We run machining and assembly cells in several plants, where operators load parts of up to 200 kg into fixtures by hand and crane. We want a floor-standing lifting arm on a pillar that balances the load while one person guides it. We will run and repair these ourselves.

1. Carry 200 kg on a hook anywhere from 1.0 to 3.0 m from the pillar's centre, all the way round.
2. Move the hook between 0.1 and 1.5 m above the floor, at 10 m/min or more with full load.
3. Lifting speed must follow the operator's hand. For fine placing, the operator must also be able to guide the load itself.
4. Moving 200 kg sideways may take 80 N at most. Let go, it stays where it is.
5. The hook may sag 20 mm at most under full load.
6. The lowest roof obstruction is at 3.2 m. Leave 2.0 m of headroom under the arm, from 0.5 m outside the pillar's centre. Behind the pillar, nothing may sweep beyond 600 mm.
7. Our slabs take six bonded M16 anchors on a 520 mm circle. The foot may be 700 mm across.
8. Supply is 220 V, single phase, 1 kW. Electrics to IP54.
9. On power failure the load stays up. There is a stop button at the hand, and overtravel must be stopped even if the controls fail.
10. Our fitters must be able to change the lifting rope, belt or chain with hand tools, without opening electrical covers or resetting travel limits. Bearings, seals, linings and switches must be catalogue items.
11. We need 200 a year, at a middle price: repairs cost us more than a modest difference in purchase price.
12. The maker is a steel fabrication and machining shop. Its mill cannot take a piece as long as the pillar, and the volume pays for only a handful of dedicated tools.

## Design

**What 200 kg at 3 m does**

The load is 1.96 kN. At 3 m it tilts the pillar with 5.9 kN m; the arms' own weight brings this to an estimated 6.8 kN m. With the outer arm folded square, the load twists the inner arm with 1.96 kN × 1.6 m = 3.1 kN m. Static strength is easy to reach with these loads; fatigue at the welds is still open. The 20 mm sag limit is what sizes the steel.

**Choosing the layout**

| Choice | Taken | Rejected, and why |
|---|---|---|
| Covering 1 to 3 m | Two folding arms, 1400 and 1600 mm | A 3 m beam with a trolley always sweeps its full length through neighbouring cells |
| Hoist position | Behind the pillar, turning with the arms | At the tip, motor and reducer alone (10.9 kg) add 0.32 kN m and must be swung by hand |
| Lift | Servo motor and wire rope | An air balancer needs a supply that isn't offered; a two-speed chain hoist can't follow a hand |
| Swinging | By hand, with friction drags | Two more drives add cost and repairs, and 80 N allows hand power |

The elbow folds 150° either way from straight, so the hook comes in to √(1.4² + 1.6² − 2 × 1.4 × 1.6 × cos 30°) = 0.80 m. A slip ring in the pillar's top lets the shoulder turn endlessly.

**Spending the 20 mm of sag**

- **Pillar:** 222 × 7.9 mm tube. Its bending lowers the hook by 5.4 mm; a 168 mm tube of the same wall would give 13 mm. Stress is only 25 MPa.
- **Inner arm:** 76 × 121 mm tube with a 9.5 mm wall, held up by a brace 671 mm out. At a square fold its twist lowers the hook by about 13 mm; a 6.35 mm wall would give 17 mm.
- **Outer arm:** 63.5 × 82.6 × 4.76 mm tube, with a second tube welded under its inner half. That cuts its bending beyond the fork's shoulders, 300 mm out, from 6.1 to 2.8 mm and leaves the outer half light. Where the doubler ends, 1.96 kN × 0.815 m gives 58 MPa. The weld ends there act as a notch, so their fatigue life must be worked out.
- **Rope:** it stretches by an estimated 8 to 11 mm under full load. The drive winds this in by the load cell's reading.

**Shoulder: a joint that must not slip**

A sealed four-point slewing ring takes the tilting moment in one bought bearing. Two 12.7 mm mast plates stand on its head plate and grip the inner arm. Four M12 10.9 bolts, at 59 kN each and friction 0.4, hold 94 kN a face against 37 kN. The gripped faces therefore stay blasted and unpainted. A brake pad like the elbow's rides on the ring in a sprung steel cup and supplies adjustable drag; a brass shoe would be a lining made to drawing. As set, the pad gives 380 N × 0.35 × 0.152 m = 20 N m, which is 7 N at a reach of 3 m and 20 N at 1 m. The slewing ring's own friction under load comes on top, and is to be worked out from its maker's data.

**Elbow: the rope wants to turn it**

Two 32206 taper roller bearings sit back to back. With rollers about 88 mm apart, 3.4 kN m gives 39 kN a bearing, against a static rating of about 57 kN.

The rope crosses the elbow between two grooved rollers, 36 mm ahead of the pin, and its pull still tends to turn the arm. I estimate 84 N m at the stops. Two sprung pads hold 2 × 2650 N × 0.35 × 0.048 m = 89 N m, which the operator feels as 56 N at the hook. Pushing against the rope's pull takes more, up to (89 + 84) / 1.6 = 108 N at the stops. More drag would hold better and push harder. So the rope must cross the elbow along the pin's axis, where it can't turn the arm, over sheaves as large as the tip's to spare the rope; their height is to be worked out, and the rope's life under up to 150° of twist between them to be tested.

**Lift: torque and speed**

The drum is 112 mm across at the rope's centre. The load needs 1.96 kN × 0.056 m = 110 N m.

| Item | Gives |
|---|---|
| Motor 2.39 N m × 80 × 0.9 | 172 N m |
| Reducer rating | 210 N m |
| Motor brake 4 N m × 80 | 320 N m |
| 3000 rpm ÷ 80 | 13.2 m/min |

The 5 mm rope breaks at about 16 kN, eight times the load. The drum is 22 rope diameters across and the tip sheave 18, but the elbow rollers only 10. The rope will wear fastest there.

A nut on a lead screw, turned by the drum, trips the high and low limits. Separately, a rubber buffer on the rope presses two switches in series at the arm's tip. They cut the motor's torque and close its brake without software, but guard only the upper end. At the lower end the first switch acts only through the drive, so the nut also presses a second one, stacked on it, which cuts torque and closes the brake in the same way.

**Handle: one line of steel**

Stem, load cell, core and hook hang in line, and the threads between them are pinned and then locked. The grip slides 19 mm either way against one preloaded spring, and a Hall sensor turns its position into speed. The load cell lets the operator push the load itself. Plastic shells carry buttons, display and stop, but no load.

**Pieces, materials, processes**

| Family | Material | Process, and what it asks |
|---|---|---|
| Mast, fork and cheek plates, gussets | S235, S355 | Laser: flat outlines, edges broken where hands meet them; the mast plates' feet are then bevelled on both faces, and welded before the walls between them go in |
| Arms, brace, lugs | S355, S235 | Sawn stock: standard sections |
| Top flange and pillar neck | S235 | Turned, welded and skimmed as a short unit, then butt-welded to the pillar; the mill never sees the whole pillar |
| Elbow hub | S355 | Turned; seats bored after welding |
| Drum, sheave | C45 | Turned |
| Elbow pin, swivel stem | 42CrMo4 | Turned from quenched and tempered bar |
| Hoist housing | 6063 | One extrusion with its screw ports, sawn and machined |
| Hoist side plates | 6061 | Cut and milled; dowel, bearing and reducer seats in one set-up on each plate |
| Hoist covers, handle shells | ABS | Five moulds; 2° and 1° of draft |
| Rollers, grip, fairlead | Acetal | Turned |

Bearings, seals, linings, drive, reducer, switches, load cell and hook are bought.

**Getting power past three turning joints**

Mains enters the pillar's foot, climbs inside, passes a three-way slip ring and leaves through the mast's foot to the hoist. A thin eight-core cable hangs in clipped loops along both arms, then coils round the rope to a second slip ring above the handle. Plugs part this cable at the hoist, the arm's tip and the handle.

**Building and repairing it**

1. Anchor the pillar; fit slewing ring, mast and slip ring.
2. Bolt in the inner arm and brace; hang the outer arm on its pin.
3. Bolt on the hoist, connect the mains inside it and close its drive cover; add the handle.
4. Reeve the rope, set drags and limits, and proof-load at full reach.

A ready-made rope has a button at the handle and a 9 mm ferrule at the drum. The ferrule passes every guide and drops into a keyhole in the drum, reached through a hatch on top of the hoist. With the override held, the limit nut runs past both low switches, so the high and low limit settings stay as they are. The split buffer is clamped down on a second 9 mm ferrule, which comes swaged 79 mm above the button and so gives the buffer the same height on every rope.

**Check against the brief**

| Need | Verdict |
|---|---|
| 200 kg, 1.0 to 3.0 m, all round | Met: 0.80 to 3.0 m; proof load to be tested |
| Hook 0.1 to 1.5 m | Met: 0.03 to 1.72 m |
| 10 m/min | Met: 13.2 |
| Speed follows hand; load guided directly | Provided; feel to be tested |
| 80 N sideways | **Missed** against the rope's pull: up to about 108 N at the stops; 56 N from the elbow drag alone. The rope's new path must take that pull away |
| Arms stay put | To be tested: 89 against about 84 N m is thin, so the rope must first be moved to the pin's axis |
| Sag 20 mm | **Missed:** pillar and arms alone give just under 20 mm straight, up to about 24 mm at folds of 45 to 90°; the drive winds in the rope's stretch, which would add an estimated 8 to 11 mm |
| Under 3.2 m; 2.0 m headroom | Met: 2.87 m high; lowest cable loop about 2.1 m, with the arm fully folded: some 0.9 m of cable between clips at 2.53 m can hang no lower than 2.53 − 0.9 / 2 = 2.08 m |
| 600 mm behind | Met: under 535 mm |
| Anchors; 700 mm foot | Met: 635 mm; about 8.7 kN pull an anchor (4 × 6.8 / (6 × 0.52)), slab to be tested |
| 220 V, 1 kW | To be tested: steady lifting takes 1.96 kN × 0.22 m/s / 0.9 = 480 W before motor losses |
| IP54 | Hoist's electrical rooms: to be tested. Handle: **missed**, its shells only lap; they need seals in their joints and a bellows over a longer grip, so that the hand keeps its room; the bellows' pull on the grip is to be tested. The slack-rope switch and both slip rings sit in unsealed rooms, and the braking resistor, plugs and sockets outside the covers: they must be ordered to IP54 themselves, which their descriptions don't yet ask, and are to be tested |
| Power failure, stop, overtravel | Power failure, stop and overtravel both ways: provided, to be tested. If the drive itself fails, the first low switch is of no use; the second cuts torque and closes the brake by itself, and yields only to the override |
| Rope change | Met: hand tools, closed electrical covers, high and low limits untouched. The final upper limit hangs on the buffer, which is clamped afresh on each new rope; the second ferrule fixes its height |
| Catalogue wear parts | Met: bearings, shaft seals, switches, and one brake pad for elbow and shoulder. Shaped cover gaskets and cable seals would be made to drawing; bought foam strip, cut to length, and self-adhesive rubber discs, punched for their leads, take their place |
| Middle price | Not costed, which must be done before the moulds are ordered; five moulds at 200 a year weigh on it |
| Maker's mill and tools | Mill: met for the pillar, which is only sawn and tapped; the inner and outer arms, 1.61 and 1.69 m long, are bored after welding, so their fit on the mill is to be tested. Tools: five moulds and an extrusion die, not costed. That is six against your handful: whether 200 a year pay for them is to be worked out, and whether you accept six is to be asked; foam strip spares the gasket die |

Weak spots as drawn:

- A deeper inner arm would cut the sag, but adds weight to swing. It must still come, with a taller elbow hub and fork to clear it, and save at least 24 − 18 = 6 mm. Whether the 2 mm left cover the slewing ring, bearings and anchors, and what the drive leaves of the rope's stretch, is to be tested.
- Lining wear eats the thin drag margin, so the pads need regular resetting. The new rope path must relieve them, and a wear test must then give the interval.
- If the mast's foot welds crack, the arm can fall. As 8 mm fillets they would have an estimated life of 550,000 full lifts at the worst fold, so they are full-penetration welds; their life is still to be worked out anew and tested.
- The grip sits about 0.2 m above the hook, so the operator stoops for loads near the floor. A longer core must raise it; the hook's upper limit leaves 1.72 − 1.5 = 0.22 m for this and the bellows. That eases the stoop but doesn't end it: with the hook at 0.1 m, the grip is then about 0.5 m up at most.

The model that follows doesn't yet have the rope's new path over the elbow, the deeper inner arm with its taller hub and fork, or the handle's seals, bellows, longer grip and longer core. The rope's new path holds up its release, since a load could swing without it, and so do the sums for the life of the foot welds and of the doubler's weld ends, since the arm could fall. The rest must be in before the series starts.

design.py (build123d, millimetres) builds the pieces and their assembly, and ends with product, the parts list, where each made piece names the folder of its shop programs. Part 1 of 6:

FILE: design.py
"""Pillar-mounted folding-arm servo lift assist: 200 kg at 3 m.

Two hand-swung arms on a pillar carry a wire rope from a servo hoist to an in-line handle with a hook.
"""

import math

from build123d import *


# ---------------------------------------------------------------- stock and standard sizes
SHEET_2, SHEET_3 = 1.9, 2.66
PLATE_5, PLATE_6, PLATE_10, PLATE_13, PLATE_16, PLATE_19, PLATE_25 = 4.76, 6.35, 9.53, 12.7, 15.88, 19.05, 25.4
PITCH = {2: 0.4, 3: 0.5, 4: 0.7, 5: 0.8, 6: 1, 8: 1.25, 10: 1.5, 12: 1.75, 16: 2, 24: 3}  # ISO 261 coarse
CLEAR = {2: 2.4, 3: 3.4, 4: 4.5, 5: 5.5, 6: 6.6, 8: 9, 10: 11, 12: 13, 16: 18}  # ISO 273
CAP_HEAD = {2: (3.8, 1.5), 3: (5.5, 2.5), 4: (7, 3), 5: (8.5, 4), 6: (10, 5), 8: (13, 6), 10: (16, 8)}  # ISO 4762: head, key
BUTTON_HEAD = {3: (5.7, 1.65, 2), 4: (7.6, 2.2, 2.5), 5: (9.5, 2.75, 3), 8: (14, 4.4, 5), 10: (17.5, 5.5, 6)}  # ISO 7380: head, height, key
HEXAGON = {2: (4, 1.4, 1.6), 5: (8, 3.5, 4.7), 6: (10, 4, 5.2), 8: (13, 5.3, 6.8), 10: (16, 6.4, 8.4), 12: (18, 7.5, 10.8), 16: (24, 10, 14.8), 24: (36, 15, 21.5)}  # ISO 4017, 4032: flats, head, nut
WASHER = {8: (8.4, 16, 1.6), 12: (13, 24, 2.5), 16: (17, 30, 3), 24: (25, 44, 4)}  # ISO 7089
FINE = 1.5  # pitch of gland, socket and cap threads
LEAD_IN, CENTRE_DEEP = 0.5, 4
EDGE_BREAK = 0.5  # on the cut edges of plates that a hand meets
TIGHT, TIGHT_SOFT = 0.02, 0.09  # interference of a seat in metal, and in plastics

# ---------------------------------------------------------------- axes
INNER_REACH, OUTER_REACH = 1400, 1600
ARM_Z = 2600  # centre line of the inner arm
FOLD, FOLD_MOST = 85, 150  # elbow: as it stands, and its limit to either side of straight
LIFT_UP, LIFT_DOWN = 130, 1560  # to the high and low limit switches; the encoder slows the hoist to a stop just short of them
HANDLE_TURN, HOOK_TURN = -32, 205
PAYLOAD = 200

# ---------------------------------------------------------------- pillar
BASE_D, BASE_VENT = 635, 60
ANCHOR, ANCHORS, ANCHOR_CIRCLE, ANCHOR_OUT = 16, 6, 520, 60
PILLAR_D = 222.25
PILLAR_WALL = 7.94
PILLAR_NECK = 100  # flange, ribs and neck fit the mill as one weldment; a butt weld, ground flush, then joins it to the pillar
# The neck's spigot centres it in the pillar and backs the root, its land squares it, and the weld fills its bevel through the whole wall: 23 MPa at rated load
NECK_WALL, NECK_SPIGOT, NECK_PLAY, NECK_LAND, NECK_BEVEL = 12.7, 15, 0.6, 1.5, 50
INLET_Z, MAINS_GLAND, MAINS_D = 200, 20, 10  # supply entry behind the pillar
GUSSETS, GUSSET_L, GUSSET_H, GUSSET_TOE, GUSSET_TIP, SNIPE = 6, 118, 260, 35, 10, 10
RIBS, RIB_L, RIB_H, RIB_TIP, RIB_START = 9, 44, 50, 5, 20
RING_Z, RING_D, RING_H, RING_STEP = 2010, 330, 50, 5
RING_SPIGOT, RING_BORE, RACE_D, BALL_D = 261, 190, 259, 20
RING_BOLT, RING_BOLTS, RING_BOLT_L, RING_TAP, RING_START = 10, 18, 40, 26, 10
OUTER_CIRCLE, INNER_CIRCLE = 300, 218
FLANGE_T, SPIGOT_H, SPIGOT_PLAY = 22, 2.5, 0.1
FLANGE_Z = RING_Z - FLANGE_T
NIPPLE, NIPPLE_R, NIPPLE_ANGLE = 8, 152, 320
COLLECTOR_D, COLLECTOR_L, COLLECTOR_FLANGE, COLLECTOR_T, COLLECTOR_CIRCLE = 48, 65, 72, 4, 60  # mains slip ring: it goes in and comes out through the mast's foot
COLLECTOR_HOLE, COLLECTOR_TOP, COLLECTOR_GLAND, RISER_THREAD, RISER_PLUG_L = 48.2, 78, 22, 22, 45
HEAD_HOLE, NOTCH_W, PADDLE_W, PADDLE_R, PADDLE_Z = 75, 16, 14, 44, 58  # the rotor's paddle floats in a notch
PILLAR_EARTH, HEAD_EARTH, EARTH_LUG_T, EARTH_WASHER = (0, 62), (24, 66), 0.8, (4.3, 8, 0.5)  # each earth lug lies on a bare spot, under a DIN 6798 toothed washer

# ---------------------------------------------------------------- head
HEAD_Z = RING_Z + RING_H + RING_STEP
HEAD_D, HEAD_T = 250, 21
FIXTURE_HOLES, FIXTURE_HOLE = ((0, -46), (0, 84)), 8  # inside the mast's foot: they hold the welded head while its seat is skimmed
MAST_Z = HEAD_Z + HEAD_T
MAST_FRONT, MAST_BACK, MAST_TOP, FOOT_BACK, FOOT_TOP = 222, 80, 2828, -62, 2245
MAST_GAP, MAST_CORNER, MAST_KNEE = 76.6, 6, 15
MAST_T, MAST_LAND = PLATE_13, 2  # each plate's foot is bevelled on both faces down to this land, for full-penetration welds on the head plate
MAST_FACE = MAST_GAP / 2 + MAST_T
MAST_ROWS = (101, 201)
SPACER_D, SPACER_SCREW, SPACER_TAP, SPACER_LEVELS = 19.05, 10, 20, (2255, 2460)
WALL_H, LID_PLAY, LID_SCREW = 151, 0.6, 4
CROSS_WALL = 112  # a third wall, inside the foot, ties both plates to the head plate where they leave its rim
LID_Z = MAST_Z + WALL_H
GROMMET_AT, GROMMET_HOLE = (24, -38), 20
DRAG_R, DRAG_ANGLE, DRAG_LUG_W, DRAG_LUG_Z, DRAG_THREAD = 152, 303, 30, 2076.4, 8
KNOB_D, KNOB_H, KNOB_STUD, KNOB_POINT = 42, 30, 14, (6, 6.5)
SHOE_D, SHOE_T, SHOE_FLOOR, SHOE_HOLE = 31.75, 8.2, 3.2, 6.2  # a cup for the same brake pad as the elbow's
SHOE_SPRING, SHOE_SPRINGS = (12.5, 6.2, 0.7, 0.88), 5  # DIN 2093 A 12.5: outside, inside, thickness, height as set (1.0 free); 380 N, 0.8 MPa under the pad

# ---------------------------------------------------------------- inner arm and brace
ARM_W, ARM_H, ARM_CORNER, ARM_WALL, ARM_TAIL = 76.2, 120.65, 12.7, 9.53, -108  # hot-finished tube
ARM_UNDER = ARM_Z - ARM_H / 2
# Friction grip: lugs and mast plates meet blasted and unpainted, and four 10.9 bolts at 130 N m (59 kN each) hold 94 kN a face against 37 kN
CLAMP_BOLT, CLAMP_BOLT_L = 12, 150
# One lug over the arm and one under it take two bolts each; flare welds (throat 6) along the tube's four corners carry its 3.2 kN m of twist with 32 MPa
LUG_W, LUG_H, LUG_EYE = 133.35, 31.75, 17.5
BRACE_W, BRACE_WALL, BRACE_ANGLE, BRACE_FOOT_Z = 50.8, 4.76, 41.5, 2141
BRACE_RISE = ARM_UNDER - PLATE_13 - BRACE_FOOT_Z
BRACE_L = BRACE_RISE / math.sin(math.radians(BRACE_ANGLE))
BRACE_TOP_Y = MAST_FRONT + PLATE_13 + BRACE_RISE / math.tan(math.radians(BRACE_ANGLE))
PAD_W, PAD_L, PAD_EARS, PAD_EAR_L, PAD_VENT = 72, 90, 158, 48, 14
BRACE_STOP = (50.8, 9.525, 12.7)  # welded on against each pad in the jig: it takes the 15 kN along the pad, and the bolts take none
BRACE_BOLT, BRACE_BOLT_L, BLOCK_W, BLOCK_L, BLOCK_BACK = 12, 45, 25.4, 20, 13
BRACKET_W, BRACKET_LOW, BRACKET_HIGH, BOSS_D, BOSS_L = 200, 2508, 2805, 25.4, 27
PLUG_NOTCH, GLAND_ROOM = 40, 34  # the hoist's plug and gland are worked through the bracket
BUMPER_D, BUMPER_H, BUMPER_SEAT, BUMPER_BACK = 30, 15, 5, 144.5
HUB_HORN, HUB_BEVEL = 28, 8  # blunt sides and bevelled flanges make a groove all round the hub for a full-penetration weld
CLIP_SCREW, CLIP_REACH, CLIP_H, CLIP_T, HANDLE_CABLE = 5, 11.5, 5.3, 1.8, 6
SIDE_CLIP, UNDER_CLIP, OUTER_CLIPS = (412, 2590), 1128, (464, 1404)

# ---------------------------------------------------------------- elbow: two 32206 bearings back to back (ISO 355)
FORK_Z = 2598.5  # middle of hub and fork: the hub stands 3 mm over the arm, and 6 mm under it with its drag disc
HUB_D, HUB_L, HUB_BORE = 82.55, 130, 54
TAPER_BORE, TAPER_OD, TAPER_T, TAPER_B, TAPER_C = 30, 62, 21.25, 20, 17
HUB_SHOULDER = 34.25  # from the hub's middle to the back of each outer ring
CONE_SPACER_D, CONE_SPACER_NOSE, CONE_SPACER_STEP = 50.8, 39, 3  # ground to give 0.02 mm of preload; the nut's 250 N m (52 kN) passes through it and not through the rollers
CONE_SPACER_L = 2 * (HUB_SHOULDER + TAPER_T - TAPER_B)
SEAL_D, SEAL_W, SEAL_SUNK = 40, 7, 0.5  # DIN 3760, 40 x 62 x 7
PIN_D, PIN_HEAD, PIN_HEAD_H, PIN_FLATS, PIN_THREAD, PIN_OUT = 29.98, 42, 8, 36, 24, 46
DISC_D, DISC_T, DISC_SEAT = 122, 4.4, 72  # faced after welding, square to the bearings' seats
# Two sprung pads drag on the disc; they stand out of their screws, which are turned in as the linings wear
BRAKE_R, BRAKE_ANGLE, BRAKE_PAD = 48, 30, (25.3, 8)
BRAKE_SCREW, BRAKE_L, BRAKE_FLOOR, BRAKE_BORE, BRAKE_KEY, BRAKE_NUT = 32, 24, 5, 25.4, 10, (36, 5)
BRAKE_SPRING, BRAKE_SPRINGS = (25, 12.2, 1.5, 1.68), 8  # DIN 2093 A 25: outside, inside, thickness, height as set (2.05 free)

# ---------------------------------------------------------------- outer arm: x runs from the elbow to the tip
BOOM_W, BOOM_H, BOOM_WALL, DOUBLER_H = 63.5, 82.55, 4.76, 50.8
FORK_GAP = BOOM_H + DOUBLER_H  # welded on a gauge 0.2 mm wider; the pin's nut draws the plates onto the sleeves
FORK_TOP, FORK_LOW = FORK_Z + FORK_GAP / 2 + PLATE_13, FORK_Z - FORK_GAP / 2 - PLATE_13
BOOM_Z, DOUBLER_Z = FORK_Z + DOUBLER_H / 2, FORK_Z - BOOM_H / 2
BOOM_END, DOUBLER_END, DOUBLER_BEVEL = 1492, 785, 36  # the doubler is stitch-welded along both seams
STRIKER = 180 - FOLD_MOST  # the heel's bevelled sides land flat on the bumpers
BOOM_START = (ARM_W / 2 + BUMPER_H + BOOM_W / 2 * math.cos(math.radians(STRIKER))) / math.sin(math.radians(STRIKER))
HEEL_NOSE = BOOM_W - 2 * PLATE_19 * math.tan(math.radians(STRIKER))
FORK_W, FORK_SHOULDER, FORK_END, FORK_NOSE = 130, 300, 365, 50
SLEEVE_L = FORK_GAP / 2 - HUB_SHOULDER - TAPER_T
POST_D, POST_FOOT, POST_NECK, POST_SIDE = 25, 16, 20.6, 31
POST_BASE, POST_BASE_H, POST_FLARE, POST_FILLET = 34.925, 6, 14, 0.6  # under 3.9 kN of rope: 47 MPa at the weld, 92 in the shank, 93 at the bearing
# The loaded rope tends to turn the elbow, most at the stop; the drag as set should hold the rated load at every fold, but by a thin margin that is still to be tested
POST_AHEAD = 36
ROPE_D, GROOVE_R, GUIDE_Z = 5, 3, 2728
PULLEY_BORE, PULLEY_OD, PULLEY_B = 15, 35, 15.9  # double-row ball bearing 3202
PULLEY_W, PULLEY_LIP = 23, 29
ROLLER_ROOT = 46  # only 10 rope diameters: the rope wears fastest here, and is inspected here
ROLLER_D = ROLLER_ROOT + 3 * ROPE_D  # grooves 1.5 ropes deep; the two rollers' rims run 1 mm apart, and shut a slack rope in
CIRCLIP_GROOVE, CIRCLIP_W = 14.3, 1.1  # DIN 471, 15 x 1
BORE_GROOVE, BORE_GROOVE_W, BORE_CLIP_T = 37, 1.6, 1.5  # DIN 472, 35 x 1.5
SHEAVE_PITCH, SHEAVE_D, SHEAVE_Z, SHEAVE_FLARE = 90, 104, 2720, 30
SHEAVE_X = OUTER_REACH - SHEAVE_PITCH / 2
SHEAVE_KEEPER_D, SHEAVE_KEEPER_GAP = 12.7, 2  # it shuts a slack rope in where it runs onto the sheave, as the stay does where it runs off; the ferrule passes both
AXLE_D, AXLE_SLEEVE_BORE, AXLE_SCREW, AXLE_TAP = 20.637, 15.5, 8, 12
CHEEK = ((1252, 2576), (1502, 2576), (1565, 2640), (1565, 2676), (1627, 2676), (1627, 2785), (1609, 2803), (1502, 2803), (1502, 2773), (1403, 2673), (1252, 2673))
HOOD, HOOD_BEND = CHEEK[5:8], 3  # nose, knee and tail of the roof between the cheeks
STRAP_X, STRAP_W, STRAP_TOP, STRAP_LOW, STRAP_BOLT, TAB_BOLT, STAY_D = 1612, 25, 2700, 2600, 8, 6, 12.7
HANGER_Z, HANGER_NOSE, HANGER_TAIL, HANGER_EYE, HANGER_BEND, TAB_END = 2578, 62, 88, 35.3, 3, 10
FAIRLEAD_D, FAIRLEAD_TOP, FAIRLEAD_RIM, FAIRLEAD_UNDER = 35, 22, 42, 3
FAIRLEAD_THROAT, FAIRLEAD_R, FAIRLEAD_FLARE = 13, 25, 55  # the rope's ferrule passes it, and a towed rope lies on its curve
FAIRLEAD_GROOVE, FAIRLEAD_GROOVE_W = 33, 1.6  # DIN 471, 35 x 1.5
HANGER_W = BOOM_W + 2 * PLATE_6
TIP_SOCKET_X = 1527
PLUG_TAIL, BOOT_D, BOOT_L, BOOT_BORE = (11, 26, 34), 14, 22, 10.6  # a boot is stretched over each plug's tail: diameter, from, to
COIL_R, COIL_OPEN, COIL_SHUT = 50, 14, 11  # turns that hang open, turns that lie shut on the tray
BUFFER_D, BUFFER_L, BUFFER_Z, BUFFER_TOP, BUFFER_RINGS, BUFFER_RING = 60, 118, 2250, 56, 3, 1.5
# The buffer itself presses the final limit switches, 54 mm or more above the high limit, and can run on 10 mm before it meets the fairlead
FINAL_ANGLES = (0, 180)  # one behind the rope and one ahead of it: the buffer meets one of them whichever way the rope leans
FINAL_AT, FINAL_SIZE, FINAL_HOLES, FINAL_PLUNGER = (-27, 0), (11, 30, 38), 22, 8  # on the hanger, from the rope
FINAL_PRESS, FINAL_STROKE = 3, 12  # it trips at 2
FINAL_TIP = FAIRLEAD_UNDER + FINAL_STROKE
LIFT_TOP = HANGER_Z - FINAL_TIP + FINAL_PRESS - BUFFER_Z - BUFFER_L

# ---------------------------------------------------------------- hoist: x to the front, y up, z along the drum
HOIST_W, HOIST_H, HOIST_R = 224, 316, 30
HOIST_Y, HOIST_Z = ARM_TAIL - PLATE_13 - BOSS_L - HOIST_W / 2, 2692
HOUSING_FROM, HOUSING_TO, HOUSING_WALL, HOUSING_FRONT = -89, 83, 6, 12
NEAR_FACE, FAR_FACE = HOUSING_FROM - PLATE_16, HOUSING_TO + PLATE_13
PORTS, PORT_D, FRAME_SCREW, FRAME_TAP = [(x, y) for x in (-55, 55) for y in (-144, 144)], 18, 8, 20
FRAME_SEAL = (8.2, 12, 1)  # DIN 7603 A, under the frame screws' heads
DOWELS, DOWEL_D, DOWEL_IN = [(106, -60), (106, 100)], 5, 10
DOWEL_SLOT, DOWEL_SLOT_DEEP = 8, 10.5  # the lower dowel centres each side plate; the upper one only clocks it, in a slot that points to the lower one
MOUNTS, MOUNT_BOLT = [(y, z) for y in (-50, 92) for z in (-64, 64)], 8
ROPE_SLOT, ROPE_SLOT_W, ROPE_SLOT_Y = (-60, 26), 26, 50  # a slack rope can drop in it
HATCH_Z, HATCH_SIZE, HAND_HOLE, HATCH_HOLES = -20, (130, 132), (86, 120), (110, 76)  # on top: the rope is changed through it
MAINS_AT, HANDLE_SOCKET_AT, ENCODER_SOCKET_AT, ENCODER_GLAND_AT = (-108, 66), (122, -30), (116, -58), (-80, 62)  # y, z on the front and rear walls
SOCKET_THREAD, SMALL_GLAND = 16, 12
WALL_SCREWS, LUG_SCREW, LUG_SCREW_AT = [(98, -46), (120, 68)], 8, (-140, 162)  # bright screws that shut spare tapped holes: y, z on the rear wall, and x, y on the lug
RESISTOR_AT, RESISTOR_W, RESISTOR_L, RESISTOR_H, RESISTOR_HOLES, RESISTOR_LEAD = (10, -15), 80, 100, 14, (120, (-34, -18, 18, 34)), 10
LUG_OUT, LUG_DEEP, LUG_SPAN, LUG_UP, LUG_R, LUG_HOLE, LUG_SEAT, LUG_WINDOW = 218, 130, 280, 42, 16, 20, (42, 3), (-180, 28, 86)
LUG_HOLES = [(-191, LUG_UP + side * 103) for side in (-1, 1)]
COVER_SCREWS, COVER_SCREW = [(x, y) for x in (-96, 96) for y in (-142, 142)], 5
COVER_HOLE = 6  # room for the scatter of the moulding's shrinkage
COVER_WALL, COVER_DRAFT, COVER_EDGE, SCOOP_R, GASKET_T, GASKET_W = 3, 2, 16, 8, 3, 5
COVER_GAP, COVER_STOP_D = 2, 10  # spacers at the screws leave the foam squeezed by a third
DRIVE_COVER_L, MOTOR_COVER_L = 193, 283
COVER_FILLET = COVER_WALL / 2  # in the corners between its walls, and round the screws' seats
# The gate lies on a flat pad on the side that faces the mast, clear of the gasket: the parting steps up to the pad's ridge
GATE_Z, GATE_H, GATE_W, GATE_PAD_W, GATE_PAD_H, GATE_PAD_SLOPE = 4, 1.5, 18, 28, 12, 15
PANEL_FROM, PANEL_BACK, PANEL_H, PANEL_CUT, PANEL_DRAFT = 20, 45, 210, 45, 1
DRUM_PITCH_D, DRUM_LEAD, DRUM_TURNS, DRUM_FROM = 112, 7, 13, -66
DRUM_GROOVE, DRUM_GROOVE_ANGLE = 3, 60
DRUM_TO = DRUM_FROM + DRUM_TURNS * DRUM_LEAD
DRUM_RELIEF, DRUM_RELIEF_D, DRUM_FLANGE, DRUM_FLANGE_D = 9, 106, 5, 118
DRUM_END, DRUM_SHOULDER = DRUM_FROM - DRUM_RELIEF - DRUM_FLANGE, DRUM_TO + DRUM_RELIEF + DRUM_FLANGE
DRUM_HUB_D, DRUM_ROOM_D, DRUM_FLOOR, DRUM_SCREW = 50, 84, -16, 6
ROPE_HOLE, KEYHOLE_D, KEYHOLE_OFF = 6.5, 13, 11
FERRULE_D, FERRULE_L = 9, 12  # the dead end of a ready-made rope: it passes the swivel's cap, the fairlead, the stay and the elbow's rollers
RAMP_R, RAMP_W = 9.5, 6.35  # leads the dead end out of the keyhole and lays it on the drum, 1.5 mm inside the keepers
SHAFT_D, SHAFT_L, COLLAR_D, COLLAR_L = 25, 55, 35, 5
KEY_W, KEY_H, KEY_L, KEY_SEAT, KEYWAY_TO = 8, 7, 40, 8.5, 15.8  # DIN 6885 A 8 x 7
DRUM_HUB_END = FAR_FACE - COLLAR_L
KEY_Z = DRUM_HUB_END - (SHAFT_L - COLLAR_L) / 2
WOUND = 12.25  # turns on the drum as it stands
JOURNAL_IN, JOURNAL_OUT, JOURNAL_END_D = 52, 14, 21
JOURNAL_END = NEAR_FACE - JOURNAL_OUT
JOURNAL_KEY_Z = DRUM_FLOOR + JOURNAL_IN / 2
BEARING_BORE, BEARING_OD, BEARING_B, BEARING_LIP, BEARING_FLOAT = 25, 47, 12, 40, 1  # 6005; its outer ring floats, since the reducer locates the drum
KEEPER_D, KEEPER_R, KEEPER_ANGLES, KEEPER_PLAY = 19.05, 69.5, (180, 300), 1
KEEPER_PEG, KEEPER_CONE, KEEPER_IN, KEEPER_POCKET = 16, 2, 8, 16.5  # pressed into the gear plate, and free in the bearing plate
REDUCER_D, REDUCER_L, REDUCER_PILOT, REDUCER_CIRCLE, REDUCER_SCREW, RATIO = 115, 125, 80, 100, 10, 80
MOTOR_W, MOTOR_L, MOTOR_PILOT, MOTOR_CIRCLE, MOTOR_SHAFT, MOTOR_SHAFT_L, MOTOR_KEY, MOTOR_FLANGE = 80, 140, 70, 90, 19, 35, 6, 10
MOTOR_TORQUE, MOTOR_RPM, REDUCER_YIELD, REDUCER_PEAK = 2.39, 3000, 0.9, 420
WIRE_WAYS, WIRE_WAY, WIRE_SEAL_D, WIRE_SEAL_T, WIRE_GRIP = {"mains": (82, -45), "signal": (82, 30), "motor": (-80, 58)}, 26, 36, 2, 0.9
LEADS = {"riser": (0, -6, MAINS_D), "supply": (4, 6, 5), "handle": (4, 0, 6), "slack": (-5, 0, 4),  # each lead's place in its way, and its diameter
         "24 V": (7, 4, 4), "motor": (0, -7, 7), "brake": (7, -3, 4), "encoder": (-7, 2, 6), "resistor": (-1, 8.5, 5)}
DRIVE_AT, DRIVE_SIZE, DRIVE_FEET, DRIVE_EARTH = (0, 102), (150, 50, 130), 162, (50, 5)
RAIL_W, RAIL_H, RAIL_WEB, RAIL_T, RAIL_L, RAIL_HOLES, RAIL_CLEAR = 35, 7.5, 27, 1, 45, 25, 4.5  # EN 60715, TH 35-7.5
CONTACTOR_AT, CONTACTOR_SIZE = (-70, -5), (45, 58, 57)
BREAKER_RAIL_AT, BREAKER_AT, BREAKER_SIZE = (49, 0), (58.5, 0), (18, 80, 65)
RELAY_AT, RELAY_SIZE, RELAY_DROP = (40, 0), (17.5, 90, 100), 25
SUPPLY_AT, SUPPLY_SIZE = (0, 100), (35, 90, 54.5)
SLACK_AT, SLACK_SIZE, SLACK_HOLES, SLACK_PIVOT = (42, 84), (22, 44, 18), 20, (0, -14, 24)
# The roller lies on the rope with 1 N: the empty handle's 38 N let it dip 3 degrees, it trips at 11, and a slack rope lets it go to the end
SLACK_ARM, SLACK_LEAN, SLACK_DIP, SLACK_ROLLER = 40, 10.8, 18, 10
FOOT_T, UNIT_SCREW, EARTH_STUDS = 3, 4, [(-85, -85), (-97, -85)]  # for the riser's earth core and the drive's
BOARD_AT, BOARD_SIZE, BOARD_HOLES, BOARD_T, STANDOFF_L = (0, -97), (120, 70), (110, 60), 1.6, 10
BOARD_PLUGS = {"supply": (42, 28), "brake": (30, 28), "coil": (19, 28), "bus": (-14, 28), "handle": (-36, 28), "high": (8, 28), "low": (-2, 28), "slack": (-2, 18),
               "relay": (-41, 18), "interlock": (-20, 18), "second low": (10, 18)}
LEAD_SCREW, LEAD, LEAD_SCREW_L, LEAD_SCREW_IN = 8, 8, 150, 18  # Tr8 x 8, pinned in the journal: 1 mm at the nut is 44 mm of lift
LEAD_SCREW_OUT = JOURNAL_OUT - LEAD_SCREW_IN + 1
LEAD_NUT_D, LEAD_NUT_L, LEAD_NUT_FLANGE, LEAD_NUT_T, LEAD_NUT_CIRCLE = 10.2, 10, 22, 3.5, 16
NUT_W, NUT_T, NUT_BORE, NUT_TAP, TONGUE_OUT, NUT_RAMP, NUT_RAMP_ANGLE = 26, 20, 8.1, 8, 30, 3, 30
LIMIT_EDGES, LIMIT_LEG, LIMIT_FOOT, LIMIT_BEND, LIMIT_SCREWS = (-25, 32), 20, 46, 2, [(-14, -39), (14, -39)]
SWITCH_PITCH, SWITCH_TOP, SWITCH_FREE, SWITCH_T = 9.5, 7.3, 10.5, 6.4
SWITCH_PRESS, SWITCH_STROKE = 0.8, 3  # it trips at 0.5, and has 97 mm of lift to spare
SWITCH_SETTING = 4  # slots: each limit can be set over 176 mm of lift
LEVER_HINGE, LEVER_L, LEVER_W, LEVER_SLOPE, LEVER_SWING, LEVER_ROLLER, LEVER_RISE = (-8.6, 7.6), 16, 3.6, 12.5, 10.5, 4.8, 3.4
LEVER_PRESSED, LEVER_LEAD = 14.4, 11.2  # from the low switch's holes to the nut's side, and to its face at the low limit
ROPE_PER_DEGREE = math.pi * DRUM_PITCH_D / 360
NUT_PER_MM = LEAD / 360 / ROPE_PER_DEGREE
# The low switches stand beside the nut's way: with the override held, the nut runs past them, and the encoder stops the bare drum with its keyhole under the hatch
NUT_SPARE = 2
NUT_OUT = JOURNAL_OUT + 2 * NUT_SPARE + (WOUND + 0.25) * LEAD
HIGH_SWITCH = round(NUT_OUT + NUT_T + LIFT_UP * NUT_PER_MM - SWITCH_PRESS + SWITCH_FREE, 1)
LOW_SWITCH, LOW_SIDE = round(NUT_OUT - LIFT_DOWN * NUT_PER_MM + LEVER_LEAD, 1), NUT_W / 2 + LEVER_PRESSED

# ---------------------------------------------------------------- handle
SWIVEL_Z, SWIVEL_D, SWIVEL_L = 2081, 50.8, 65
RING_ROOM_D, RING_ROOM_L, SWIVEL_FLOOR, SWIVEL_THREAD, SWIVEL_THREAD_L = 34, 22, 8, 36, 16
PORT_ANGLE, PORT_W, PORT_THREAD, PORT_OUT, COIL_PLUG = 120, 12.5, 12, 33, (7.5, 20)  # a slot takes the slip ring's M12 socket; the angle is from the tray's tab
THRUST_OD, THRUST_H, THRUST_SUNK, BUSH_OD = 26, 9, 2, 14  # 51101, and a 12 x 14 x 8 wrapped bush
CAP_D, CAP_L, CAP_IN, BUTTON_D, BUTTON_L, CAP_ROOF, CAP_FLATS, CAP_ROOM = 44, 20, 12, 14, 16, 7, 36, (24, 6)
LOCK_SCREW, LOCK_L, LOCK_ANGLE, LOCKS = 4, 6, 240, ((RING_ROOM_D / 2, RING_ROOM_L / 2), (SWIVEL_THREAD / 2, SWIVEL_L - 7.5))  # radius, height: on the slip ring and the cap's thread
BUTTON_Z = SWIVEL_Z + SWIVEL_L + CAP_L - CAP_ROOF - BUTTON_L
TRAY_D, TRAY_EYE, TRAY_CIRCLE, TRAY_TAB, TRAY_TAB_W, TRAY_TAP = 108, 31, 42.4, 82, 20, 9
STEM_D, STEM_TOP, STEM_SHANK, STEM_FLANGE, STEM_FLANGE_T, STEM_CIRCLE, STEM_WAY_R, STEM_WAY = 12, 2138, 16, 38.1, 5, 26, 13, 6
FLANGE_FLATS, STEM_FLATS, ROTOR_LUG = 29, 13, (6, 3, 4)  # the flange passes the stop button and lies under the cap's roof; the stem's flats take a spanner, and drive the slip ring's lugs
# Each of the load's M12 studs is screwed in by hand until its cross hole lines up, pinned, and then locked by its jam nut with 30 N m.
# The stud's hole is 1.5 mm wider than the pin, so one half turn (0.9 mm) always suits, wherever the threads start. The castle nut sets the end float, and is pinned too
CELL_FLATS, GUIDE_FLATS, HOOK_FLATS, FLATS_L = 27, 27, 41, 12.7
STUD_IN, JAM_NUT, JAM_ROOM = 15, (18, 6), 13  # ISO 4035 M12
LOAD_PIN, LOAD_PIN_WAY, LOAD_PIN_IN, STEM_PIN_UP, STEM_PIN_WAY = 3, 4.5, 8.5, 11.7, 4
RELIEF_D, RELIEF_L, RELIEF_R = 9.4, 3, 1  # DIN 76
NECK_Z, NECK_D, BAND_TOP, BAND_LOW, SHELL_WALL, SHELL_LIP, SHELL_PLAY = 2069, 66, 2000, 1933, 3.5, 2.5, 0.25
BAND = (108, 92, 16)  # width, depth, corner radius
HEAD_CAP = ((0, 105.6, 15), (10, 102.5, 20), (28, 95, 31), (44, 90.5, 36), (60, 87, 38))  # height over the band, width, corner radius
SHELL_DRAFT, CAP_SLOPE, CAP_EDGE = 1, 3, 7
SHELL_FILLET, ROOT_FILLET = 1.5, 0.9  # inside cap and cup: between walls, and at the roots of ribs and bosses
HEAD_CUP = ((0, *BAND), (-5, 106.6, 90.8, 18), (-13, 100.5, 86, 22), (-24, 82, 73, 28), (-33, 56, 53, 24), (-43, 43, 43, 20))  # height under the band, then as BAND
CUP_ROOM = ((0, 101, 85, 12.5), (-12, 94, 80, 18.5), (-22, 77, 68, 25), (-31, 52, 49, 22), (-40, 39, 39, 18))
SHELL_SCREWS, SHELL_SCREW, SHELL_SPACER, SHELL_BOSS, SHELL_WELL = [(-29, 13), (29, 13)], 4, 90, 8.5, 8
STOP_Z, STOP_HOLE, STOP_TRAVEL = 2024, 16.5, 4
KEY_SEATS, KEY_SEATS_H, SHELL_INSERT = 92, 61, 5  # the hole for an M4 insert
KEYS = [(x, z) for x in (-34, 34) for z in (1954, 1982)]
KEY_HOLE, LAMP_Z, LAMP_D = 12.2, 1992, 4
WINDOW, WINDOW_Z, PANE_LAP, PANE_T = (40, 26), 1967, 3, 2
CARD_SIZE, CARD_Y, CARD_Z, CARD_RIB, CARD_GRIP = (50, 78), -30.6, 1930, 2.5, 3
CARD_PLUGS = {"coil": (-10, 31), "stop": (12, 31), "cell": (-14, 18), "keys": (14, 18), "hall": (-12, -31), "beam": (12, -31)}
CELL_D, CELL_L, CELL_THREAD = 32, 38, 12
CELL_Z = BAND_TOP - CELL_L
# One spring is caught between two seats, each of which rests on both core and grip: 8 N hold the 2 N grip at neutral either way, and 13.5 N give full speed.
# Towing puts 5 N along the grip at 15 degrees off plumb; beyond that, the tilt sensor on the handle's board holds the hoist still
SEAT_D, SEAT_BORE, SEAT_T, SEAT_LOW, SEAT_TOP = 21.5, 12.4, 1.21, 1894, 1930
CORE_GROOVE, GRIP_RING_WIRE = 11.5, 2  # DIN 471, 12 x 1; DIN 7993 B 22
CORE_D, CORE_LOW, CORE_TIP, CORE_SLOT_W, CORE_SLOT_DEEP, CORE_SLOT_Z = 15.875, 1777, 1740, 4.2, 3, 1870
GRIP_D, GRIP_TRAVEL, GRIP_ROOM, GRIP_BORE, GRIP_SKIRT, GRIP_SCREW = 35, 19, 22, 16.5, 30.6, 4
SLIDER_D, SLIDER_L, SLIDER_Z = 28.575, 38.1, 1795  # a 5/8 inch linear ball bush: pushing the crane by the grip adds under 1 N of friction
MAGNET_BORE, MAGNET_T, MAGNET_Z, MAGNET_WIRE = 28, 5, 1930, 2  # a ring, so that the sensor reads it wherever the load's threads leave the grip
GRIP_NECK = MAGNET_BORE - 0.1
GRIP_TOP = CELL_Z - GRIP_TRAVEL
GUIDE_D, GUIDE_L = 30, 19  # it fills the grip's skirt, and is the hook's jam nut
HOOK_TOP, HOOK_BODY_D, HOOK_BODY_L, HOOK_EYE_Z, HOOK_R = 1756, 50, 60, 1605, 24
GRIP_LOW = HOOK_TOP + GRIP_TRAVEL  # 115 mm under the cup: a hand and the grip's travel
SPRING_OD, SPRING_WIRE, SPRING_COILS, SPRING_FREE = 15, 0.9, 8, 60  # the core's neck guides it
SPRING_L = SEAT_TOP - SEAT_LOW - 2 * SEAT_T
HALL_Y, HALL_SIZE, BEAM_X, BEAM_D, BEAM_Z = 19.5, (10, 6, 40), 26, 5, 1898

LOW = (Align.CENTER, Align.CENTER, Align.MIN)
HIGH = (Align.CENTER, Align.CENTER, Align.MAX)


def bore(d, depth):
    """A hole that runs down from each current location."""
    Cylinder(d / 2, depth, align=HIGH, mode=Mode.SUBTRACT)


def tapped(d, depth):
    """A blind thread at its major diameter, and the drill's run-out below it."""
    bore(d, depth)
    bore(round(d - PITCH[d], 1), depth + 3 * PITCH[d])


def centre_hole():
    """The 60 degree seat for the lathe's centre, at each current location."""
    Cone(0, CENTRE_DEEP * math.tan(math.radians(30)), CENTRE_DEEP, align=HIGH, mode=Mode.SUBTRACT)


def flats(across, low, high, turn=0):
    """Two spanner flats between two heights; they face along y unless turned."""
    with Locations(*[Rot(0, 0, turn) * Pos(0, side * across, low) for side in (-1, 1)]):
        Box(2 * across, across, high - low, align=LOW, mode=Mode.SUBTRACT)


def cross_hole(d, z, angle=90):
    """A hole right through the axis, at a height."""
    with Locations(facing((0, 0, z), (*polar(1, angle), 0))):
        Hole(d / 2)


def polar(r, degrees):
    return r * math.cos(math.radians(degrees)), r * math.sin(math.radians(degrees))


def around(diameter, count, start=0):
    return [polar(diameter / 2, start + 360 * k / count) for k in range(count)]


def facing(origin, z, x=None):
    """The place at origin whose z axis points along z."""
    return Location(Plane(origin=origin, x_dir=x, z_dir=z))


def rims(part, *radii):
    """The circular edges of these radii on the part's two ends."""
    ends = part.edges().filter_by(GeomType.CIRCLE).group_by(Axis.Z)
    return [e for e in (*ends[0], *ends[-1]) if any(abs(e.radius - r) < 0.01 for r in radii)]


def break_edges(plate):
    """Chamfers a blank's outline and openings on both faces."""
    faces = plate.faces().sort_by(Axis.Z)
    chamfer(faces[0].edges() + faces[-1].edges(), EDGE_BREAK)


def box_section(w, h, wall, plane=Plane.XY, corner=None):
    """Hollow section: unless it is given, the corner radius is that of cold-formed tube, twice the wall."""
    corner = corner or 2 * wall
    with BuildSketch(plane) as section:
        RectangleRounded(w, h, corner)
        RectangleRounded(w - 2 * wall, h - 2 * wall, corner - wall, mode=Mode.SUBTRACT)
    return section.sketch


def hexagon(across, z=0):
    with BuildSketch(Plane.XY.offset(z)) as section:
        RegularPolygon(across / 2, 6, major_radius=False)
    return section.sketch


HEAD_HOLES = [(x, y) for x, y in around(INNER_CIRCLE, RING_BOLTS, RING_START) if y < 0 or abs(x) > MAST_FACE]  # none under the mast's foot
COLLECTOR_SCREWS = around(COLLECTOR_CIRCLE, 3, 30)
LID_SCREWS = [(0, FOOT_BACK + PLATE_10 / 2), (0, MAST_FRONT - PLATE_10 / 2)]
CLAMP_HOLES = [(y, ARM_Z + side * (ARM_H / 2 + LUG_EYE)) for y in MAST_ROWS for side in (-1, 1)]
LUG_Y = sum(MAST_ROWS) / 2
LUG_EYES = [(y - LUG_Y, LUG_EYE) for y in MAST_ROWS]
SPACER_HOLES = [(y, z) for y in MAST_ROWS for z in SPACER_LEVELS]
PAD_SLOT = (ARM_W + BLOCK_W) / 2, MAST_FACE + BLOCK_W / 2  # the bolts' places on the arm and on the mast
POSTS = [(POST_AHEAD, side * POST_SIDE) for side in (-1, 1)]
BRAKE_SCREWS = [polar(BRAKE_R, side * BRAKE_ANGLE) for side in (-1, 1)]
HATCH_SCREWS = [(a * HATCH_HOLES[0] / 2, HATCH_Z + b * HATCH_HOLES[1] / 2) for a in (-1, 1) for b in (-1, 1)]  # x, z
KEEPERS = [polar(KEEPER_R, angle) for angle in KEEPER_ANGLES]
RESISTOR_SCREWS = [(RESISTOR_AT[0] + side * RESISTOR_HOLES[0] / 2, RESISTOR_AT[1] + z) for side in (-1, 1) for z in RESISTOR_HOLES[1]]
BOARD_SCREWS = [(BOARD_AT[0] + a * BOARD_HOLES[0] / 2, BOARD_AT[1] + b * BOARD_HOLES[1] / 2) for a in (-1, 1) for b in (-1, 1)]
DRIVE_SCREWS = [(DRIVE_AT[0] + s * DRIVE_FEET / 2, DRIVE_AT[1]) for s in (-1, 1)]
RAIL_SCREWS = [(x + s * RAIL_HOLES / 2, y) for x, y in (CONTACTOR_AT, BREAKER_RAIL_AT) for s in (-1, 1)]
SUPPLY_SCREWS = [(SUPPLY_AT[0], SUPPLY_AT[1] + s * RAIL_HOLES / 2) for s in (-1, 1)]
SLACK_SCREWS = [(SLACK_AT[0], SLACK_AT[1] + 8 + s * SLACK_HOLES / 2) for s in (-1, 1)]
SWITCH_SCREWS = [place for s in (-1, 1) for place in ((LOW_SIDE, LOW_SWITCH + s * SWITCH_PITCH / 2), (s * SWITCH_PITCH / 2, HIGH_SWITCH))]  # across the bracket, and up it
FINAL_SCREWS = [(FINAL_AT[0], s * FINAL_HOLES / 2) for s in (-1, 1)]
NUT_SCREWS = around(LEAD_NUT_CIRCLE, 2, 90)
TRAY_SCREWS, STEM_SCREWS = around(TRAY_CIRCLE, 3, 60), around(STEM_CIRCLE, 3, 60)
COIL_CLIP = (COIL_R - CLIP_REACH, 0)  # on the hanger, from the rope
TRAY_CLIP = (TRAY_TAB - TRAY_TAB_W / 2, 0)


# ================================================================ pillar
def make_base_plate():
    with BuildPart() as plate:
        Cylinder(BASE_D / 2, PLATE_16, align=LOW)
        chamfer(plate.edges().sort_by(Axis.Z)[-1], EDGE_BREAK)
        Hole(BASE_VENT / 2)
        with Locations(*around(ANCHOR_CIRCLE, ANCHORS)):
            Hole(CLEAR[ANCHOR] / 2)
    return plate.part


def make_pillar():
    with BuildPart() as pipe:
        Cylinder(PILLAR_D / 2, FLANGE_Z - PILLAR_NECK - PLATE_16, align=LOW)
        Hole(PILLAR_D / 2 - PILLAR_WALL)
        with Locations(facing((PILLAR_D / 2, 0, INLET_Z - PLATE_16), (1, 0, 0))):
            bore(MAINS_GLAND, 2 * PILLAR_WALL)  # M20 x 1.5
    return pipe.part


def make_pillar_neck():
    outer, inner, spigot, land = PILLAR_D / 2, PILLAR_D / 2 - NECK_WALL, PILLAR_D / 2 - PILLAR_WALL - NECK_PLAY / 2, PILLAR_D / 2 - PILLAR_WALL + NECK_LAND
    with BuildPart() as neck:
        with BuildSketch(Plane.XZ):
            Polygon((inner, -NECK_SPIGOT), (spigot - 1, -NECK_SPIGOT), (spigot, 1 - NECK_SPIGOT), (spigot, 0), (land, 0),
                    (outer, (outer - land) * math.tan(math.radians(NECK_BEVEL))), (outer, PILLAR_NECK), (inner, PILLAR_NECK), align=None)
        revolve(axis=Axis.Z)
    return neck.part


def make_gusset():
    with BuildPart() as gusset:
        with BuildSketch():
            Polygon((SNIPE, 0), (GUSSET_L, 0), (GUSSET_L, GUSSET_TOE), (GUSSET_TIP, GUSSET_H), (0, GUSSET_H), (0, SNIPE), align=None)
        extrude(amount=PLATE_10)
    return gusset.part


def make_flange_rib():
    with BuildPart() as rib:
        with BuildSketch():
            Polygon((SNIPE, 0), (RIB_L, 0), (RIB_L, RIB_TIP), (RIB_TIP, RIB_H), (0, RIB_H), (0, SNIPE), align=None)
        extrude(amount=PLATE_10)
    return rib.part


def make_top_flange():
    with BuildPart() as flange:
        Cylinder(RING_D / 2, FLANGE_T, align=LOW)
        break_edges(flange)
        Cylinder((RING_SPIGOT - SPIGOT_PLAY) / 2, FLANGE_T + SPIGOT_H, align=LOW)  # centres the outer ring
        chamfer(flange.edges().sort_by(Axis.Z)[-1], LEAD_IN)
        Hole(COLLECTOR_HOLE / 2)  # centres the slip ring
        chamfer(rims(flange, COLLECTOR_HOLE / 2), LEAD_IN)
        with Locations(*around(OUTER_CIRCLE, RING_BOLTS, RING_START)):
            Hole(CLEAR[RING_BOLT] / 2)
        with Locations(*COLLECTOR_SCREWS):
            Hole(5 / 2)  # M5
        with Locations(polar(NIPPLE_R, NIPPLE_ANGLE)):
            Hole(NIPPLE / 2)  # M8 x 1
        with Locations((*PILLAR_EARTH, FLANGE_T + SPIGOT_H)):
            tapped(UNIT_SCREW, 10)
    return flange.part


# ================================================================ head
def make_head_plate():
    with BuildPart() as plate:
        Cylinder(HEAD_D / 2, HEAD_T, align=LOW)
        break_edges(plate)
        Cylinder((RING_BORE - SPIGOT_PLAY) / 2, SPIGOT_H, align=HIGH)  # centres in the inner ring
        chamfer(plate.edges().sort_by(Axis.Z)[0], LEAD_IN)
        Hole(HEAD_HOLE / 2)
        with BuildSketch():
            SlotCenterPoint((0, PILLAR_EARTH[1] / 2), PILLAR_EARTH, NOTCH_W)  # drives the slip ring's paddle, and lets a key reach the earth screw
        extrude(amount=HEAD_T, both=True, mode=Mode.SUBTRACT)
        with Locations(*HEAD_HOLES):
            Hole(CLEAR[RING_BOLT] / 2)
        with Locations(*FIXTURE_HOLES):
            Hole(FIXTURE_HOLE / 2)
        with Locations((*HEAD_EARTH, HEAD_T)):
            tapped(UNIT_SCREW, 10)
    return plate.part


def make_mast_plate():
    knee, top = FOOT_TOP - MAST_Z, MAST_TOP - MAST_Z
    with BuildPart() as plate:
        with BuildSketch() as outline:
            Polygon((FOOT_BACK, 0), (MAST_FRONT, 0), (MAST_FRONT, top), (MAST_BACK, top), (MAST_BACK, knee), (FOOT_BACK, knee), align=None)
            fillet(outline.vertices().group_by(Axis.Y)[-1], MAST_CORNER)
            fillet(outline.vertices().sort_by_distance((MAST_BACK, knee))[0], MAST_KNEE)
        extrude(amount=MAST_T)
        break_edges(plate)
        bevel = (MAST_T - MAST_LAND) / 2
        with BuildSketch(Plane.YZ):  # weld bevels along the foot
            Polygon((0, 0), (bevel, 0), (0, bevel), align=None)
            Polygon((0, MAST_T - bevel), (bevel, MAST_T), (0, MAST_T), align=None)
        extrude(amount=2 * MAST_FRONT, both=True, mode=Mode.SUBTRACT)
        with Locations(*[(y, z - MAST_Z) for y, z in CLAMP_HOLES]):
            Hole(CLEAR[CLAMP_BOLT] / 2)
        with Locations(*[(y, z - MAST_Z) for y, z in SPACER_HOLES]):
            Hole(CLEAR[SPACER_SCREW] / 2)
    return plate.part


def make_foot_wall():
    with BuildPart() as wall:
        Box(MAST_GAP, WALL_H, PLATE_10, align=(Align.CENTER, Align.MIN, Align.MIN))
        with Locations(facing((0, WALL_H, PLATE_10 / 2), (0, 1, 0))):
            tapped(LID_SCREW, 10)
    return wall.part


def make_foot_lid():
    with BuildPart() as lid:
        with Locations((0, (MAST_FRONT + FOOT_BACK) / 2)):
            Box(MAST_GAP - LID_PLAY, MAST_FRONT - FOOT_BACK, PLATE_5, align=LOW)
        with Locations(*LID_SCREWS):
            Hole(CLEAR[LID_SCREW] / 2)
        with Locations(GROMMET_AT):
            Hole(GROMMET_HOLE / 2)
    return lid.part


def make_mast_spacer():
    with BuildPart() as spacer:
        Cylinder(SPACER_D / 2, MAST_GAP, align=LOW)
        chamfer(rims(spacer, SPACER_D / 2), LEAD_IN)
        with Locations((0, 0, MAST_GAP), facing((0, 0, 0), (0, 0, -1))):
            tapped(SPACER_SCREW, SPACER_TAP)
    return spacer.part


def make_brace_block():
    with BuildPart() as block:
        Box(BLOCK_W, BLOCK_W, BLOCK_L, align=LOW)
        Hole(BRACE_BOLT / 2)  # M12
    return block.part


def make_brace_spacer():
    with BuildPart() as spacer:
        Cylinder(SPACER_D / 2, BLOCK_BACK, align=LOW)
        Hole(CLEAR[BRACE_BOLT] / 2)
        chamfer(rims(spacer, SPACER_D / 2), LEAD_IN)
    return spacer.part


def make_brace_stop():
    with BuildPart() as stop:
        Box(*BRACE_STOP, align=LOW)
    return stop.part


def make_drag_shoe():
    with BuildPart() as shoe:
        Cylinder(SHOE_D / 2, SHOE_T, align=LOW)
        chamfer(rims(shoe, SHOE_D / 2), LEAD_IN)
        Hole(SHOE_HOLE / 2)  # the knob's point leads it, and doesn't reach the pad
        with Locations(facing((0, 0, 0), (0, 0, -1))):
            bore(BRAKE_BORE, SHOE_T - SHOE_FLOOR)
    return shoe.part


def make_drag_lug():
    with BuildPart() as lug:
        with BuildSketch():
            SlotCenterPoint((DRAG_R - DRAG_LUG_W, 0), (DRAG_R, 0), DRAG_LUG_W)
            Circle(HEAD_D / 2, mode=Mode.SUBTRACT)
        extrude(amount=PLATE_10)
        with Locations((DRAG_R, 0)):
            Hole(DRAG_THREAD / 2)  # M8
    return lug.part


# ================================================================ inner arm and brace
def make_inner_arm():
    with BuildPart() as tube:
        extrude(box_section(ARM_W, ARM_H, ARM_WALL, Plane.XZ.offset(-ARM_TAIL), ARM_CORNER), amount=INNER_REACH - HUB_HORN - ARM_TAIL, dir=(0, 1, 0))
        with Locations((0, INNER_REACH)):
            Hole(HUB_D / 2)  # coped to the hub
        with Locations(*[facing((0, INNER_REACH, side * ARM_H / 2), (0, 0, side)) for side in (-1, 1)]):
            Cone(HUB_D / 2, HUB_D / 2 + HUB_BEVEL, HUB_BEVEL, align=HIGH, mode=Mode.SUBTRACT)  # weld bevels
        with Locations(*[facing((side * ARM_W / 2, INNER_REACH - BUMPER_BACK, 0), (side, 0, 0)) for side in (-1, 1)],
                       facing((-ARM_W / 2, SIDE_CLIP[0], SIDE_CLIP[1] - ARM_Z), (-1, 0, 0)), facing((0, UNDER_CLIP, -ARM_H / 2), (0, 0, -1))):
            bore(CLIP_SCREW, 2 * ARM_WALL)  # M5
    return tube.part

def make_arm_lug():
    with BuildPart() as lug:
        Box(LUG_W, LUG_H, MAST_GAP, align=(Align.CENTER, Align.MIN, Align.CENTER))
        with Locations(*LUG_EYES):
            Hole(CLEAR[CLAMP_BOLT] / 2)
    return lug.part


def make_hoist_bracket():
    with BuildPart() as plate:
        with BuildSketch():
            with Locations((0, (BRACKET_LOW + BRACKET_HIGH) / 2 - HOIST_Z)):
                RectangleRounded(BRACKET_W, BRACKET_HIGH - BRACKET_LOW, 4)
            with Locations((sum(ROPE_SLOT) / 2, ROPE_SLOT_Y)):
                SlotCenterToCenter(ROPE_SLOT[1] - ROPE_SLOT[0], ROPE_SLOT_W + 10, mode=Mode.SUBTRACT)
            with Locations(HANDLE_SOCKET_AT[::-1]):
                Circle(PLUG_NOTCH / 2, mode=Mode.SUBTRACT)
        extrude(amount=PLATE_13)
        with Locations(*[(z, y) for y, z in MOUNTS]):
            Hole(CLEAR[MOUNT_BOLT] / 2)
        with Locations(MAINS_AT[::-1]):
            Hole(GLAND_ROOM / 2)
    return plate.part


def make_bracket_boss():
    with BuildPart() as boss:
        Cylinder(BOSS_D / 2, BOSS_L, align=LOW)
        Hole(CLEAR[MOUNT_BOLT] / 2)
    return boss.part


def make_brace():
    a = math.radians(BRACE_ANGLE)
    with BuildPart() as tube:
        extrude(box_section(BRACE_W, BRACE_W, BRACE_WALL, Plane.YZ.offset(-BRACE_W)), amount=BRACE_L + 2 * BRACE_W)
        split(bisect_by=Plane((0, 0, 0), z_dir=(math.cos(a), -math.sin(a), 0)))
        split(bisect_by=Plane((BRACE_L, 0, 0), z_dir=(-math.sin(a), -math.cos(a), 0)))
    return tube.part


def make_brace_pad():
    with BuildPart() as pad:
        with BuildSketch() as outline:
            Rectangle(PAD_W, PAD_L)
            Rectangle(PAD_EARS, PAD_EAR_L)
            fillet(outline.vertices(), 6)
            with GridLocations(sum(PAD_SLOT), 0, 2, 1):
                SlotCenterToCenter(PAD_SLOT[1] - PAD_SLOT[0], CLEAR[BRACE_BOLT], mode=Mode.SUBTRACT)
        extrude(amount=PLATE_13)
        Hole(PAD_VENT / 2)
    return pad.part


# ================================================================ elbow
def make_elbow_hub():
    with BuildPart() as hub:
        Cylinder(HUB_D / 2, HUB_L)
        Hole(HUB_BORE / 2)
        with Locations(*[facing((0, 0, side * HUB_L / 2), (0, 0, side)) for side in (-1, 1)]):
            bore(TAPER_OD - TIGHT, HUB_L / 2 - HUB_SHOULDER)
        with BuildSketch(Plane.XY.offset(-HUB_L / 2)):
            Circle(HUB_D / 2)
            Circle(DISC_SEAT / 2, mode=Mode.SUBTRACT)
        extrude(amount=DISC_T, mode=Mode.SUBTRACT)  # the drag disc's seat
        chamfer(rims(hub, (TAPER_OD - TIGHT) / 2), 1)
        chamfer(rims(hub, HUB_D / 2, DISC_SEAT / 2), LEAD_IN)
    return hub.part


def make_drag_disc():
    with BuildPart() as disc:
        Cylinder(DISC_D / 2, DISC_T, align=LOW)
        Hole((DISC_SEAT + 0.3) / 2)
    return disc.part


def make_cone_spacer():
    with BuildPart() as spacer:
        Cylinder(CONE_SPACER_D / 2, CONE_SPACER_L - 2 * CONE_SPACER_STEP)  # the hub's bore keeps it in the pin's way
        Cylinder(CONE_SPACER_NOSE / 2, CONE_SPACER_L)
        Hole((TAPER_BORE + 0.2) / 2)
        chamfer(rims(spacer, (TAPER_BORE + 0.2) / 2), 1)
    return spacer.part


def make_elbow_drag_screw():
    with BuildPart() as cup:
        Cylinder(BRAKE_SCREW / 2, BRAKE_L, align=LOW)  # M32 x 1.5
        with Locations((0, 0, BRAKE_L)):
            bore(BRAKE_BORE, BRAKE_L - BRAKE_FLOOR)  # guides the springs and the pad
        chamfer(rims(cup, BRAKE_SCREW / 2), 1)
        extrude(hexagon(BRAKE_KEY), amount=BRAKE_FLOOR, mode=Mode.SUBTRACT)
    return cup.part


def make_elbow_pin():
    shank = FORK_TOP - FORK_LOW - 1
    end = -shank - 1 - PIN_OUT
    with BuildPart() as pin:
        with BuildSketch(Plane.XZ):
            Polygon((0, PIN_HEAD_H), (PIN_HEAD / 2 - 1, PIN_HEAD_H), (PIN_HEAD / 2, PIN_HEAD_H - 1), (PIN_HEAD / 2, 0), (PIN_D / 2, 0), (PIN_D / 2, 1 - shank), (PIN_D / 2 - 1, -shank),
                    (PIN_THREAD / 2 - 2, -shank), (PIN_THREAD / 2 - 2, -shank - 5), (PIN_THREAD / 2, -shank - 5), (PIN_THREAD / 2, end + 2), (PIN_THREAD / 2 - 2, end), (0, end), align=None)
        revolve(axis=Axis.Z)
        with Locations(facing((0, 0, end), (0, 0, -1))):
            centre_hole()
        flats(PIN_FLATS, 2, PIN_HEAD_H)
    return pin.part


def make_seal_sleeve():
    with BuildPart() as sleeve:
        Cylinder(SEAL_D / 2, SLEEVE_L, align=LOW)
        Hole((TAPER_BORE + 0.2) / 2)
        chamfer(rims(sleeve, SEAL_D / 2), 1)
    return sleeve.part


# ================================================================ outer arm
def fork_outline():
    with BuildSketch() as outline:
        Circle(FORK_W / 2)
        Polygon((0, -FORK_W / 2), (FORK_SHOULDER, -FORK_W / 2), (FORK_END, -FORK_NOSE / 2), (FORK_END, FORK_NOSE / 2), (FORK_SHOULDER, FORK_W / 2), (0, FORK_W / 2), align=None)
    return outline.sketch


def make_upper_fork():
    with BuildPart() as plate:
        extrude(fork_outline(), amount=PLATE_13)
        break_edges(plate)
        Hole(TAPER_BORE / 2)
        with Locations(*POSTS):
            Hole(POST_FOOT / 2)
    return plate.part


def make_lower_fork():
    with BuildPart() as plate:
        extrude(fork_outline(), amount=PLATE_13)
        break_edges(plate)
        Hole(TAPER_BORE / 2)
        with Locations(*BRAKE_SCREWS):
            Hole(BRAKE_SCREW / 2)  # M32 x 1.5
    return plate.part


def make_outer_arm():
    with BuildPart() as tube:
        extrude(box_section(BOOM_W, BOOM_H, BOOM_WALL, Plane.YZ.offset(BOOM_START)), amount=BOOM_END - BOOM_START)
        with Locations(facing((OUTER_CLIPS[1], 0, -BOOM_H / 2), (0, 0, -1))):
            bore(CLIP_SCREW, 2 * BOOM_WALL)  # M5
    return tube.part


def make_doubler():
    out, down = polar(1, DOUBLER_BEVEL)
    with BuildPart() as tube:
        extrude(box_section(BOOM_W, DOUBLER_H, BOOM_WALL, Plane.YZ.offset(BOOM_START)), amount=DOUBLER_END + DOUBLER_H - BOOM_START)
        split(bisect_by=Plane((DOUBLER_END, 0, 0), z_dir=(-out, 0, down)))
        with Locations(facing((OUTER_CLIPS[0], 0, -DOUBLER_H / 2), (0, 0, -1))):
            bore(CLIP_SCREW, 2 * BOOM_WALL)  # M5
    return tube.part


def make_heel_plate():
    with BuildPart() as plate:
        with BuildSketch(Plane.XZ):
            Polygon((-HEEL_NOSE / 2, 0), (HEEL_NOSE / 2, 0), (BOOM_W / 2, PLATE_19), (-BOOM_W / 2, PLATE_19), align=None)
        extrude(amount=FORK_GAP / 2, both=True)
    return plate.part


def make_doubler_cap():
    with BuildPart() as cap:
        with BuildSketch():
            RectangleRounded(BOOM_W - BOOM_WALL, round((DOUBLER_H - BOOM_WALL) / math.cos(math.radians(DOUBLER_BEVEL))), BOOM_WALL)
        extrude(amount=PLATE_5)
    return cap.part


def make_arm_cap():
    with BuildPart() as cap:
        with BuildSketch():
            RectangleRounded(BOOM_W - BOOM_WALL, BOOM_H - BOOM_WALL, 1.5 * BOOM_WALL)
        extrude(amount=PLATE_5)
    return cap.part


def make_tip_cheek():
    with BuildPart() as cheek:
        with BuildSketch() as outline:
            Polygon(*[(x - SHEAVE_X, z - SHEAVE_Z) for x, z in CHEEK], align=None)
            fillet(outline.vertices(), 3)
        extrude(amount=PLATE_6)
        break_edges(cheek)
        Hole(CLEAR[AXLE_SCREW] / 2)
        with Locations((STRAP_X - SHEAVE_X, STRAP_TOP - SHEAVE_Z)):
            Hole(CLEAR[STRAP_BOLT] / 2)
    return cheek.part
